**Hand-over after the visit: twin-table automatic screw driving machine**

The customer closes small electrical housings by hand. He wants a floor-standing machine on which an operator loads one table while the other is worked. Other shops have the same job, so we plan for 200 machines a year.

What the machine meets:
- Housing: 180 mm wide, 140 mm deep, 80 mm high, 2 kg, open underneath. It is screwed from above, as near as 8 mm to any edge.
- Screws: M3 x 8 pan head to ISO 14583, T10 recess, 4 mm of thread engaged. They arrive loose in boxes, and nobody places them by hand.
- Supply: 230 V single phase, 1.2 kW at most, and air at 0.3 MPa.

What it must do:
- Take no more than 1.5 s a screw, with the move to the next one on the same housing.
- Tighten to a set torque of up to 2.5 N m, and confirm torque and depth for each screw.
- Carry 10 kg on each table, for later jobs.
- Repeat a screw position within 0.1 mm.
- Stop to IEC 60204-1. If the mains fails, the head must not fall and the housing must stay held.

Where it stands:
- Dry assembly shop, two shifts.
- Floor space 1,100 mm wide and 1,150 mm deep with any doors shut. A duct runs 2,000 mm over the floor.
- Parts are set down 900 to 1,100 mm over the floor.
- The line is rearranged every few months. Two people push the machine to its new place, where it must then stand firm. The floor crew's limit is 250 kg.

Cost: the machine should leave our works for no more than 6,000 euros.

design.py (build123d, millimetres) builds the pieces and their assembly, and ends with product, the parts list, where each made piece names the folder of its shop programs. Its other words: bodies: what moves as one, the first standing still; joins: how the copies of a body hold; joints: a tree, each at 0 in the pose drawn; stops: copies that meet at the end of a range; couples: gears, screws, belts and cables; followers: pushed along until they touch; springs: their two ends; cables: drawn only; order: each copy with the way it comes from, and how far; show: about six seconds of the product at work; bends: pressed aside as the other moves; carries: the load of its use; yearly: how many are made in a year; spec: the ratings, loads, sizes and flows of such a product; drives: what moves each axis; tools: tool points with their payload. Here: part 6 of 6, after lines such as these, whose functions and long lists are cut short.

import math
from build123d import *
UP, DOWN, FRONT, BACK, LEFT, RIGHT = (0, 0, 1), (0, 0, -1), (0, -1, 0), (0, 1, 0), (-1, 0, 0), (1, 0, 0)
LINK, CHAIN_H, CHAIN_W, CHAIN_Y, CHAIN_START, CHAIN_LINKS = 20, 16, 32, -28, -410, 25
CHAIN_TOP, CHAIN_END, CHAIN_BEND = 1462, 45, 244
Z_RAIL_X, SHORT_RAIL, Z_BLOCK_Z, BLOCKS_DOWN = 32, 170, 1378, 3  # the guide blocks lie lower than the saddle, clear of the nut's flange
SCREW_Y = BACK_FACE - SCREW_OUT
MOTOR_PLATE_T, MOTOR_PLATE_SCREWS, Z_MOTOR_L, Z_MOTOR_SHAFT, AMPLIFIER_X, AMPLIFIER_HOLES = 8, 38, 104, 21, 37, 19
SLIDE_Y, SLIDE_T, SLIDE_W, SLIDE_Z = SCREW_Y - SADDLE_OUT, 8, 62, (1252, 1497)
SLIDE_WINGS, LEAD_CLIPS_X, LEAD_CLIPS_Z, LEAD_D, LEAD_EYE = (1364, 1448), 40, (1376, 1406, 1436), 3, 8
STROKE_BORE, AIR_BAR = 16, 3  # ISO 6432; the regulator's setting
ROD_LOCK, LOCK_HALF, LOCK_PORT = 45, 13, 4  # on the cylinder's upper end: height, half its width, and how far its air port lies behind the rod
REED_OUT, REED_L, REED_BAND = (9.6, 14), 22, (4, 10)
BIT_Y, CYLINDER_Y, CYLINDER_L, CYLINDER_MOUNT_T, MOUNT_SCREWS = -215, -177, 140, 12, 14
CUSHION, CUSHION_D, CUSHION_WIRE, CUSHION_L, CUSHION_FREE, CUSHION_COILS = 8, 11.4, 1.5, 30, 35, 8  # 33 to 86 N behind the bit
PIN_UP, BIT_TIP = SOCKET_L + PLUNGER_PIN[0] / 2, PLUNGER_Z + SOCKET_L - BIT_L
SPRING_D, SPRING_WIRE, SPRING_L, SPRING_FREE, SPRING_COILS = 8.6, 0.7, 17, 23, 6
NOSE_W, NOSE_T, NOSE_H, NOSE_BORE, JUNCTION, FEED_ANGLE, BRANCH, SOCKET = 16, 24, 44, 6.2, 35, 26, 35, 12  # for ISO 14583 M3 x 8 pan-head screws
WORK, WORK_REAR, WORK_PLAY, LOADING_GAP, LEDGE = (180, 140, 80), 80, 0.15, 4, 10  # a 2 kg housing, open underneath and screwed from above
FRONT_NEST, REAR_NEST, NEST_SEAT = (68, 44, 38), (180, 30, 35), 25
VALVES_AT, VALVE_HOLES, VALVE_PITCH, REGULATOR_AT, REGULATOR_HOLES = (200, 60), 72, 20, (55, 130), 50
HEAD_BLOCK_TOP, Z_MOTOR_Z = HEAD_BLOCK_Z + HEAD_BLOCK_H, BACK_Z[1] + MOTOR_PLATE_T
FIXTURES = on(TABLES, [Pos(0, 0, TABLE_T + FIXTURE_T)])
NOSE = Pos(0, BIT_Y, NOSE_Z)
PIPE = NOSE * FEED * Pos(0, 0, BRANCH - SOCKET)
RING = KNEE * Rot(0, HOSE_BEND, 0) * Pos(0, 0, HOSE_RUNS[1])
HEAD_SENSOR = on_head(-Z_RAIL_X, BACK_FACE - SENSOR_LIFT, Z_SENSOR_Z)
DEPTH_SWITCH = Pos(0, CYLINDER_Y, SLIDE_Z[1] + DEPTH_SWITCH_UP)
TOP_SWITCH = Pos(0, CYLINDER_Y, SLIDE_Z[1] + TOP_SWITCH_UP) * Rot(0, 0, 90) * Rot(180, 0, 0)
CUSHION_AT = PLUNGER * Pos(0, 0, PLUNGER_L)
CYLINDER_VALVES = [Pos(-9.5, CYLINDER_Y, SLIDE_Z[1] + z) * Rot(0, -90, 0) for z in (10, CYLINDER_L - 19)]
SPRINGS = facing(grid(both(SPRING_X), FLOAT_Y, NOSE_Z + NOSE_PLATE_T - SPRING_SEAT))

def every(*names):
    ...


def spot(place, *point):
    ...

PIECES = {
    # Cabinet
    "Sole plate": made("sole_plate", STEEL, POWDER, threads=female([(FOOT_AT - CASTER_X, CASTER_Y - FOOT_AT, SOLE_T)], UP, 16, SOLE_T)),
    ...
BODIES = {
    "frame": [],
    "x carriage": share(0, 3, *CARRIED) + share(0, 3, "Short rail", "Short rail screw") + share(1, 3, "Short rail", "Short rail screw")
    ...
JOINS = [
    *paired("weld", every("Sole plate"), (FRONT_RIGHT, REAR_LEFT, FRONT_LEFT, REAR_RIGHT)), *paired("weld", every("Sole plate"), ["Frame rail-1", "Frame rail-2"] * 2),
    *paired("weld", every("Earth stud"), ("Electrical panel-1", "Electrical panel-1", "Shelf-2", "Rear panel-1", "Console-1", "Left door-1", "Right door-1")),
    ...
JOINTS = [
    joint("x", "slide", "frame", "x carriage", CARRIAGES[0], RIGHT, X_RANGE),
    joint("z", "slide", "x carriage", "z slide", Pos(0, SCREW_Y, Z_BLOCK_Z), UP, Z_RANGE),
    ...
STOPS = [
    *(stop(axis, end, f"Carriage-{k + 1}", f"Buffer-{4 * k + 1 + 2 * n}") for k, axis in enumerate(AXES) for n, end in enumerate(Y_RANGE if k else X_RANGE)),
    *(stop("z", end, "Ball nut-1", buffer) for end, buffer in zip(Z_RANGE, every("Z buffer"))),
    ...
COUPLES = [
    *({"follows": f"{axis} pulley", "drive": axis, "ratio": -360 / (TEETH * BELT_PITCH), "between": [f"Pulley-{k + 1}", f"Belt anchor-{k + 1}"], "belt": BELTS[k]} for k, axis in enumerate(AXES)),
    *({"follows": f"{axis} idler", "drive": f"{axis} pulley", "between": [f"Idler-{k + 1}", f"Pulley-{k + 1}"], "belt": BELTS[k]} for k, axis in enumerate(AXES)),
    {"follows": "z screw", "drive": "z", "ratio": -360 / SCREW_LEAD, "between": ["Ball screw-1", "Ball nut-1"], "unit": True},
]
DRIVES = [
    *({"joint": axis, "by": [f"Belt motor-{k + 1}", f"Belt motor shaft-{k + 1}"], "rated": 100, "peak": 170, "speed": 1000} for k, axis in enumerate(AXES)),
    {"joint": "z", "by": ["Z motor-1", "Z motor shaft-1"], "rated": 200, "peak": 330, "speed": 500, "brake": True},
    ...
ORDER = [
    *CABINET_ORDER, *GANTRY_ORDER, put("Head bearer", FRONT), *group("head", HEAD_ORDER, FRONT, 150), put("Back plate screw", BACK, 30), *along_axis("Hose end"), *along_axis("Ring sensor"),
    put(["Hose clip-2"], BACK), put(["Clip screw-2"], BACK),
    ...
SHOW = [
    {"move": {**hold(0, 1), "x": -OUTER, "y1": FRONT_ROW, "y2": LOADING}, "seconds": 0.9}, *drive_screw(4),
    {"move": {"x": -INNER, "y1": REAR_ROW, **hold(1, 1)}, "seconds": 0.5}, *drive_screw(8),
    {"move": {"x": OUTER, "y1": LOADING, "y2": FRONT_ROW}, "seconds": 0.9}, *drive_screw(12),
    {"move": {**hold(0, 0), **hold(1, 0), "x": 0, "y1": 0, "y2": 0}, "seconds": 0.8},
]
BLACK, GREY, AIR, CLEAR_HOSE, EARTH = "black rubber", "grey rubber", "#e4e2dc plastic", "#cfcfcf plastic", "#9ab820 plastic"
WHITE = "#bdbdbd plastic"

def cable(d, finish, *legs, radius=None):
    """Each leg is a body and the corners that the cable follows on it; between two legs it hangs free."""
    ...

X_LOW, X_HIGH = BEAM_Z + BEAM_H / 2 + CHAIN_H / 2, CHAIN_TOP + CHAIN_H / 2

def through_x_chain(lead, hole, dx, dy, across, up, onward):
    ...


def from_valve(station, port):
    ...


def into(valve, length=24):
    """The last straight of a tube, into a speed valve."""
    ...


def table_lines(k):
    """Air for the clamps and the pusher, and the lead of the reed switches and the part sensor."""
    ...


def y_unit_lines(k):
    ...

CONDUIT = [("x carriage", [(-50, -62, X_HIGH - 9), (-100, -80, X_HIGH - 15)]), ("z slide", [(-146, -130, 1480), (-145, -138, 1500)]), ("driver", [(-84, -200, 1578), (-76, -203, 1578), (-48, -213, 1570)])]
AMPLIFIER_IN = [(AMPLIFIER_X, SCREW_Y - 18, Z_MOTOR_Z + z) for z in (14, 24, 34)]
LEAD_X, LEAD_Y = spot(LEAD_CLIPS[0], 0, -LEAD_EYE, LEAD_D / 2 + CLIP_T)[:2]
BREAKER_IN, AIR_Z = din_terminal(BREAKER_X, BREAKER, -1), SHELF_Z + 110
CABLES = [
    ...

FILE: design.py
    *(cable(4, AIR, *through_x_chain(from_valve(0, n), 1, 1 + 5 * n, -4, 2.5, up, [(-30,)]),
            *([CONDUIT[1], ("z slide", [(-96, -150, 1590), (-50, -150, 1610), *into(CYLINDER_VALVES[1], 12)])] if n else [("z slide", [(-56, -110, 1500), (-56, -152, 1507), *into(CYLINDER_VALVES[0], 8)])])) for n, up in enumerate((-2.2, 2.2))),
    # the rod lock's air comes straight from the regulator, so the lock is free as long as there is supply
    cable(4, AIR, *through_x_chain([(REGULATOR_AT[0] + 40, REGULATOR_AT[1] + 12, AIR_Z + 12), (REGULATOR_AT[0] + 65, REGULATOR_AT[1] + 12, AIR_Z + 12), (REGULATOR_AT[0] + 65, REGULATOR_AT[1] + 12, AIR_Z + 110)],
                                   1, 1.5, -8.5, -2.5, 2, [(-30,)]),
          CONDUIT[1], ("z slide", [(-96, -160, 1606), (-56, CYLINDER_Y + LOCK_PORT, SLIDE_Z[1] + CYLINDER_L + ROD_LOCK / 2), (-LOCK_HALF, CYLINDER_Y + LOCK_PORT, SLIDE_Z[1] + CYLINDER_L + ROD_LOCK / 2)])),

    cable(3, BLACK, ("x carriage", [AMPLIFIER_IN[0], (AMPLIFIER_X, SCREW_Y - 28, Z_MOTOR_Z + 14), (58, SCREW_Y - 10, Z_MOTOR_Z + 4), (54, SCREW_Y + 17, Z_MOTOR_Z - 20), (-Z_RAIL_X, SCREW_Y + 17, Z_MOTOR_Z - 24), spot(HEAD_SENSOR, 27, 0, 3.5)])),
    # the reed switches' lead hangs in a loop for Z, and comes up through its clips
    cable(LEAD_D, WHITE, ("x carriage", [AMPLIFIER_IN[1], (AMPLIFIER_X, SCREW_Y - 28, Z_MOTOR_Z + 24), (54, SCREW_Y - 28, Z_MOTOR_Z + 10), (54, SCREW_Y - 28, Z_MOTOR_Z - 10)]),
          ("z slide", [(54, SCREW_Y - 28, 1340), (54, SCREW_Y - 28, 1300), (LEAD_X, LEAD_Y, 1300), (LEAD_X, LEAD_Y, SLIDE_Z[1] + 56), spot(DEPTH_SWITCH, 11.5, 0, 37), spot(DEPTH_SWITCH, 11.5, 0, REED_L / 2)])),
    cable(LEAD_D, WHITE, ("z slide", [(LEAD_X, LEAD_Y, SLIDE_Z[1] - 20), (LEAD_X, LEAD_Y, SLIDE_Z[1] + 20), spot(TOP_SWITCH, 13, 0, 47), spot(TOP_SWITCH, 11.5, 0, REED_L / 2)])),
    # the ring sensor's lead has a loop for Z behind its rise
    cable(3, WHITE, ("x carriage", [AMPLIFIER_IN[2], (AMPLIFIER_X, SCREW_Y - 33, Z_MOTOR_Z + 34), (68, SCREW_Y - 33, Z_MOTOR_Z + 34), (68, -112, Z_MOTOR_Z + 34)]),
          ("nose", [(102, -112, 1504), (96, -180, 1492), (88, -205, 1456), spot(RING, -12, 0, 17)])),
    cable(15, BLACK, *CONDUIT),
    *(cable(CHAIN_H, "black plastic", ("frame", [(CHAIN_START + LINK * CHAIN_LINKS, y, X_LOW), (CHAIN_BEND, y, X_LOW)]), ("x carriage", [(CHAIN_BEND, y, X_HIGH), (CHAIN_END, y, X_HIGH)])) for y in (CHAIN_Y - 8, CHAIN_Y, CHAIN_Y + 8)),
    *y_unit_lines(0), *y_unit_lines(1), *table_lines(0), *table_lines(1),
]

product = {
    "name": "Twin-table automatic screw driving machine",
    "yearly": 200,
    "pieces": PIECES,
    "bodies": BODIES,
    "joins": JOINS,
    "joints": JOINTS,
    "stops": STOPS,
    "couples": COUPLES,
    "followers": [{"joint": f"jaw {k}", "between": [f"Jaw-{k}", "Bit-1"], "toward": -1} for k in (1, 2)],
    "bends": [[f"Jaw spring-{k}", f"Jaw-{k}"] for k in (1, 2)],
    "springs": [{"copy": f"Float spring-{k + 1}", "from": ["nose", spot(place)], "to": ["z slide", spot(place, 0, 0, SPRING_L)]} for k, place in enumerate(SPRINGS)]
    + [{"copy": "Cushion spring-1", "from": ["bit", spot(CUSHION_AT)], "to": ["spindle", spot(CUSHION_AT, 0, 0, CUSHION_L)]}],
    "drives": DRIVES,
    "tools": [{"on": "Bit-1", "at": [0, BIT_Y, BIT_TIP], "payload_kg": 0.01},
              *({"on": f"Fixture plate-{k + 1}", "at": spot(place, 0, 0, NEST_SEAT + WORK[2] / 2), "payload_kg": 10} for k, place in enumerate(FIXTURES))],
    "carries": [{"on": [f"Fixture plate-{k}"], "newtons": 100} for k in (1, 2)],
    "cables": CABLES,
    "order": ORDER,
    "show": SHOW,
    "spec": {"grams": 200000, "volts": 230, "watts": 1200,
             "flows": [{"of": "air", "bar": 0.5, "in": spot(PIPE, 0, 0, SOCKET + 8), "out": spot(NOSE, 0, 0, 3 - NOSE_H), "bore": 5}],  # the blast that brings the screw, and vents between the jaws
             "loads": [{"joint": "spindle", "newton_metres": 2.5}, {"on": "Bit-1", "newtons": 70, "way": list(UP), "at": [0, BIT_Y, BIT_TIP]},
                       *({"in": copy, "bar": AIR_BAR} for copy in every("Cylinder", "Pusher", "Swing clamp"))]},
}
